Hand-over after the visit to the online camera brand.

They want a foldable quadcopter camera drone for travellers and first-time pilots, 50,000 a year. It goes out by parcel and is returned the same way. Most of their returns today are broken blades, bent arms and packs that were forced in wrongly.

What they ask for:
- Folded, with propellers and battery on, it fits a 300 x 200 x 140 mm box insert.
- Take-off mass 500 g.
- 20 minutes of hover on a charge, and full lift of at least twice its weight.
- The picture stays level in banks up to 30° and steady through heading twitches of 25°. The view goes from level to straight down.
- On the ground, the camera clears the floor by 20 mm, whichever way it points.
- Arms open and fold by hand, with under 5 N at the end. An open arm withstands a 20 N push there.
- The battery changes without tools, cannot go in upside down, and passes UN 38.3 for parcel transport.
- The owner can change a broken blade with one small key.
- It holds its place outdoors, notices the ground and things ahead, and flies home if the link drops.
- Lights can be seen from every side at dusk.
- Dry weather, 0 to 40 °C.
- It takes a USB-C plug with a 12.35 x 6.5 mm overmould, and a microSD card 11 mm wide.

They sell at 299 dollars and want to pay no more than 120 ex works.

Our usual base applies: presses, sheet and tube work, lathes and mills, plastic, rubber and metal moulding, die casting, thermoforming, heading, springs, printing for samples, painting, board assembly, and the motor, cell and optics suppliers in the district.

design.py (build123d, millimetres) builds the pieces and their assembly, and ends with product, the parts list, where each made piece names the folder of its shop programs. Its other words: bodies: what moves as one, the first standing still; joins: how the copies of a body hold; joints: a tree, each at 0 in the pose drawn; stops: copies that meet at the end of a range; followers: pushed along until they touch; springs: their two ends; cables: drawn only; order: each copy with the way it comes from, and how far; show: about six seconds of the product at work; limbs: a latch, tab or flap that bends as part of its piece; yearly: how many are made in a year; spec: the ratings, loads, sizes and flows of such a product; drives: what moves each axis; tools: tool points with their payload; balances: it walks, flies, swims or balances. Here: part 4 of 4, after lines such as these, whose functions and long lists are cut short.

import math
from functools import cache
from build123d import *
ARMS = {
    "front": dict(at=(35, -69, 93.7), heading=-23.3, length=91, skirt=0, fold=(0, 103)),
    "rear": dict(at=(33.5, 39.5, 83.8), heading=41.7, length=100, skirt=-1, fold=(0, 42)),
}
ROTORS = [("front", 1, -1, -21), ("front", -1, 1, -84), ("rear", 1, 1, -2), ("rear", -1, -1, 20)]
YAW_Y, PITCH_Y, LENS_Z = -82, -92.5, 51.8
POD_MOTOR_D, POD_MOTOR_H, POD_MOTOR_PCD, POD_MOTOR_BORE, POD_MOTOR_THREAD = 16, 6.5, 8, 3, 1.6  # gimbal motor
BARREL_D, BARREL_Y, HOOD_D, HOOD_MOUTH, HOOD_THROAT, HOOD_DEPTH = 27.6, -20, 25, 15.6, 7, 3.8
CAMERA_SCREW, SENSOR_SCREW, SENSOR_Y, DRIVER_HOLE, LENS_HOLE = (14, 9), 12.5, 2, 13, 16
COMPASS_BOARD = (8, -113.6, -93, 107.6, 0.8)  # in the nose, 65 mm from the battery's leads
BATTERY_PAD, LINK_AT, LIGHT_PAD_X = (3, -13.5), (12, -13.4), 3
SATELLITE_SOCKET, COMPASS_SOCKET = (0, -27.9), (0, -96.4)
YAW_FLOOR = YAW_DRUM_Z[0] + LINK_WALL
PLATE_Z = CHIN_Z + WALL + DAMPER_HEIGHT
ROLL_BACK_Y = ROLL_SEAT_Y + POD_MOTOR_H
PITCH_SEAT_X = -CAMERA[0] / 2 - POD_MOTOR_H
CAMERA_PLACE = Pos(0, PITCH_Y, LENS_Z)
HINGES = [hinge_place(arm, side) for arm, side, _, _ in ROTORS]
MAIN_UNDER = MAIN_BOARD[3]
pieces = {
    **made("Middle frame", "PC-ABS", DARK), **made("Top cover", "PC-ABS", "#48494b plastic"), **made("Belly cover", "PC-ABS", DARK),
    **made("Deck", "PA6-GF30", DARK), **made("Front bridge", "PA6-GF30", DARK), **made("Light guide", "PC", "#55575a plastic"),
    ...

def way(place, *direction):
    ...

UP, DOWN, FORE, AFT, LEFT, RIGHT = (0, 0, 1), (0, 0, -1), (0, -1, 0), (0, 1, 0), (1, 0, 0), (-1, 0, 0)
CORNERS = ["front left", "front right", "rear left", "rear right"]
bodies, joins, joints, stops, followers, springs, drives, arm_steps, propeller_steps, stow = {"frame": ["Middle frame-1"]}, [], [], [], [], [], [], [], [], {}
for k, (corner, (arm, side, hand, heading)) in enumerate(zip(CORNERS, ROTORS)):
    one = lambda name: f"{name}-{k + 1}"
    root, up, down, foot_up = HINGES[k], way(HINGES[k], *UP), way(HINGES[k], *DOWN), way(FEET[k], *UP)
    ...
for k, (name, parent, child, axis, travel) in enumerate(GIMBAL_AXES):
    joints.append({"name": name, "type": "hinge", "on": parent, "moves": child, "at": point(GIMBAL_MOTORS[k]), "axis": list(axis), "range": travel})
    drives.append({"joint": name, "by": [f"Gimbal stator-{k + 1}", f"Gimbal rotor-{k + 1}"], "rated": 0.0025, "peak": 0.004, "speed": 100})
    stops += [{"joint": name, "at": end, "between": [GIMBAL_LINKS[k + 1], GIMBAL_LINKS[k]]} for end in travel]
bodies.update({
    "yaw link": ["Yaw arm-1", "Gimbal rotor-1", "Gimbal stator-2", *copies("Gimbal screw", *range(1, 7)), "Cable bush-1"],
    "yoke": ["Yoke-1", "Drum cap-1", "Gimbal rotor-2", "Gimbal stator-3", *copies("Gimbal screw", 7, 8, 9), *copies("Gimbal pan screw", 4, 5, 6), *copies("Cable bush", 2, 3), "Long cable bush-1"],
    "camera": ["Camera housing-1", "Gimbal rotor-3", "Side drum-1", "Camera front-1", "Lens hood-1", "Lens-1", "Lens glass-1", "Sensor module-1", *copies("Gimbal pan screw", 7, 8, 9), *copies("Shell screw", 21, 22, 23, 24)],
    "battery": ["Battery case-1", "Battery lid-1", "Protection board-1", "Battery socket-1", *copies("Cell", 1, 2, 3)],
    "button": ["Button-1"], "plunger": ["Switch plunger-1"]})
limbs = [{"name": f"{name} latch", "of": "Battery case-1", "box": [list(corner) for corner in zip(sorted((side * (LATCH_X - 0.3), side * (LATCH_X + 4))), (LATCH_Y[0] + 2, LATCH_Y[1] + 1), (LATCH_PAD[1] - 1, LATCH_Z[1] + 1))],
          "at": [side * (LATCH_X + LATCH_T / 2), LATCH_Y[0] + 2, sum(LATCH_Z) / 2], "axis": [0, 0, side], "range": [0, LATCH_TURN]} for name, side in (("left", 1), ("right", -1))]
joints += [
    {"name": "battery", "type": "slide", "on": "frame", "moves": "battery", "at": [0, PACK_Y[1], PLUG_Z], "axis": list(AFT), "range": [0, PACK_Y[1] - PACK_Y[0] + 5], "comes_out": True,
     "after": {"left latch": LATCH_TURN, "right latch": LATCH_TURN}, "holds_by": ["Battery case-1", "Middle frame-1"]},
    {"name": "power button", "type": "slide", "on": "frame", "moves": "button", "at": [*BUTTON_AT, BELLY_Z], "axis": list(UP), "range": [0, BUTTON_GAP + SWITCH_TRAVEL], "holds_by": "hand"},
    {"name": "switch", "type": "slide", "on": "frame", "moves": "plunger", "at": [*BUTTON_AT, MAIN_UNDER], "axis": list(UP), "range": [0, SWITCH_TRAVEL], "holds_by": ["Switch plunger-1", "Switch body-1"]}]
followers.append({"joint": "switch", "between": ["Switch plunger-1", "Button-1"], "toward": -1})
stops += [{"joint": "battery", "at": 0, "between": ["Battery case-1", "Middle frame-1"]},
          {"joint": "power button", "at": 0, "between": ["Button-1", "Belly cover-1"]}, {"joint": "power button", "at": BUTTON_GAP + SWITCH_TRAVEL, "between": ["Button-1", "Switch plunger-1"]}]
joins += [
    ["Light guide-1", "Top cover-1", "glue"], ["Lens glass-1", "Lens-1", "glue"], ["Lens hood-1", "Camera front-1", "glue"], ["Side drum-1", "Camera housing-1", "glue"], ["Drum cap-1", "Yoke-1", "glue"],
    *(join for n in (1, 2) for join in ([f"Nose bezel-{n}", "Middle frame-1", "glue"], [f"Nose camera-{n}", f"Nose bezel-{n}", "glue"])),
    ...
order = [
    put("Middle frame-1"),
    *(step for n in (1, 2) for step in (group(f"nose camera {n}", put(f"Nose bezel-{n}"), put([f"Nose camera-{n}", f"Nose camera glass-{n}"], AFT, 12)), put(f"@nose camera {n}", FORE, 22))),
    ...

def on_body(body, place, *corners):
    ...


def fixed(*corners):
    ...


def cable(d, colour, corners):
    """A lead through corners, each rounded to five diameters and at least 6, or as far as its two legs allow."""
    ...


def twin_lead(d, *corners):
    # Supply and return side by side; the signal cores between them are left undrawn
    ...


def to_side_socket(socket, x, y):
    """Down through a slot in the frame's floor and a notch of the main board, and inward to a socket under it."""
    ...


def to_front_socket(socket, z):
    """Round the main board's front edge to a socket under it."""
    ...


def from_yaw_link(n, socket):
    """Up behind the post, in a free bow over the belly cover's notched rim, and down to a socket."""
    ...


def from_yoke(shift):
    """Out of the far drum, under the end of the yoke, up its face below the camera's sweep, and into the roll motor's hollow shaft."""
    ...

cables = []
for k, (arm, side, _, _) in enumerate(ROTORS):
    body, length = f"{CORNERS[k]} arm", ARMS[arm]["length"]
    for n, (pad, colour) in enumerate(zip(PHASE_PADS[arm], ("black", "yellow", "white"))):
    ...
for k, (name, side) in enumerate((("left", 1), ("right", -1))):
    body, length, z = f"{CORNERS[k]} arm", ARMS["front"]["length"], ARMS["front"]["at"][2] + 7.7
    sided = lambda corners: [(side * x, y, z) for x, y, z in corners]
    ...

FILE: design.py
cables += [
    *twin_lead(1.0, (*LINK_AT, 108.6), (LINK_AT[0], -21, 108.6), (23.2, -24, 108), (23.2, -28, 96), (23.2, -36.5, 89), *to_side_socket("link", 20.5, -36.4)),
    *twin_lead(0.9, (*SATELLITE_SOCKET, 111.4), (0, -20.5, 111.2), (-12, -20.5, 110), (-23.2, -24, 108), (-23.2, -28, 96), (-23.2, -36.5, 89), *to_side_socket("satellite", 20.5, -36.4)),
    *twin_lead(0.9, (0, COMPASS_SOCKET[1] + 2, sum(COMPASS_BOARD[3:]) + 1.5), (0, -87, sum(COMPASS_BOARD[3:]) + 1.5), (1.8, -76, 103), (1.8, -58, 101), (1.8, -55.5, 95), (1.8, -55.5, 84), *to_front_socket("compass", MAIN_UNDER - 1.5)),
    cable(1.1, "black", on_body("camera", CAMERA_PLACE, (-3.5, SENSOR_Y + 1.8, 0), (-8, SENSOR_Y + 1.8, 3), (-16, SENSOR_Y + 1.8, 3), (-19.6, 0, 0.6), (-24, 0, 0.6)) + from_yoke(0.6) + from_yaw_link(2, "camera")),
    cable(1.1, "black", on_body("yoke", Location(), (PITCH_SEAT_X + 1, PITCH_Y, LENS_Z - 0.6)) + from_yoke(-0.6) + from_yaw_link(1, "pitch")),
    cable(1.1, "black", on_body("yaw link", Location(), (0, ROLL_BACK_Y - 1, LENS_Z + 0.7)) + from_yaw_link(0, "roll")),
    cable(1.1, "black", fixed((0, YAW_Y, YAW_FLOOR + POD_MOTOR_H - 1), (0, YAW_Y, PLATE_Z + 3), (-1.5, -55.5, PLATE_Z + 3), (-1.5, -55.5, 84), *to_front_socket("yaw", MAIN_UNDER - 0.7))),
]

FULL_THRUST, HAND = 3.3, 20  # newtons: one rotor at its peak torque; a hand that folds an arm against its stop
ROTOR_JOINTS = [f"{corner} rotor" for corner in CORNERS]
spin = lambda turns: {name: 360 * turns for name in ROTOR_JOINTS}
product = {
    "name": "Foldable camera quadcopter", "yearly": 50000, "pieces": pieces, "bodies": bodies, "joins": joins, "joints": joints, "stops": stops, "followers": followers,
    "springs": springs, "cables": cables, "limbs": limbs, "drives": drives, "order": order, "balances": True,
    "tools": [{"on": "Lens-1", "at": [0, PITCH_Y + BARREL_Y, LENS_Z], "payload_kg": 0}],
    "show": [
        {"light": True, "seconds": 0.3},
        {"move": {**spin(3), "camera yaw": 25, "camera roll": 20, "camera pitch": -30}, "seconds": 1.2, "steady": True},
        {"move": {**spin(7), "camera yaw": -25, "camera roll": -20, "camera pitch": 45}, "seconds": 1.4, "steady": True},
        {"move": {**spin(10), "camera yaw": 0, "camera roll": 0, "camera pitch": 90}, "seconds": 1.1, "steady": True},
        {"move": {**{name: angle + 3600 * (name in ROTOR_JOINTS) for name, angle in stow.items()}, "camera pitch": 0}, "seconds": 1},
        {"move": {f"{corner} fold": ARMS[arm]["fold"][1] for corner, (arm, *_) in zip(CORNERS, ROTORS)}, "seconds": 1.5}],
    "spec": {"grams": 500, "volts": 11.1, "watts": 66, "run_hours": 0.34,
             "loads": [*({"on": f"Propeller hub-{k + 1}", "newtons": FULL_THRUST, "way": way(HINGES[k], *UP)} for k in (0, 2)),
                       *({"joint": f"{corner} fold", "newtons": HAND} for corner in CORNERS[::2])]},
}
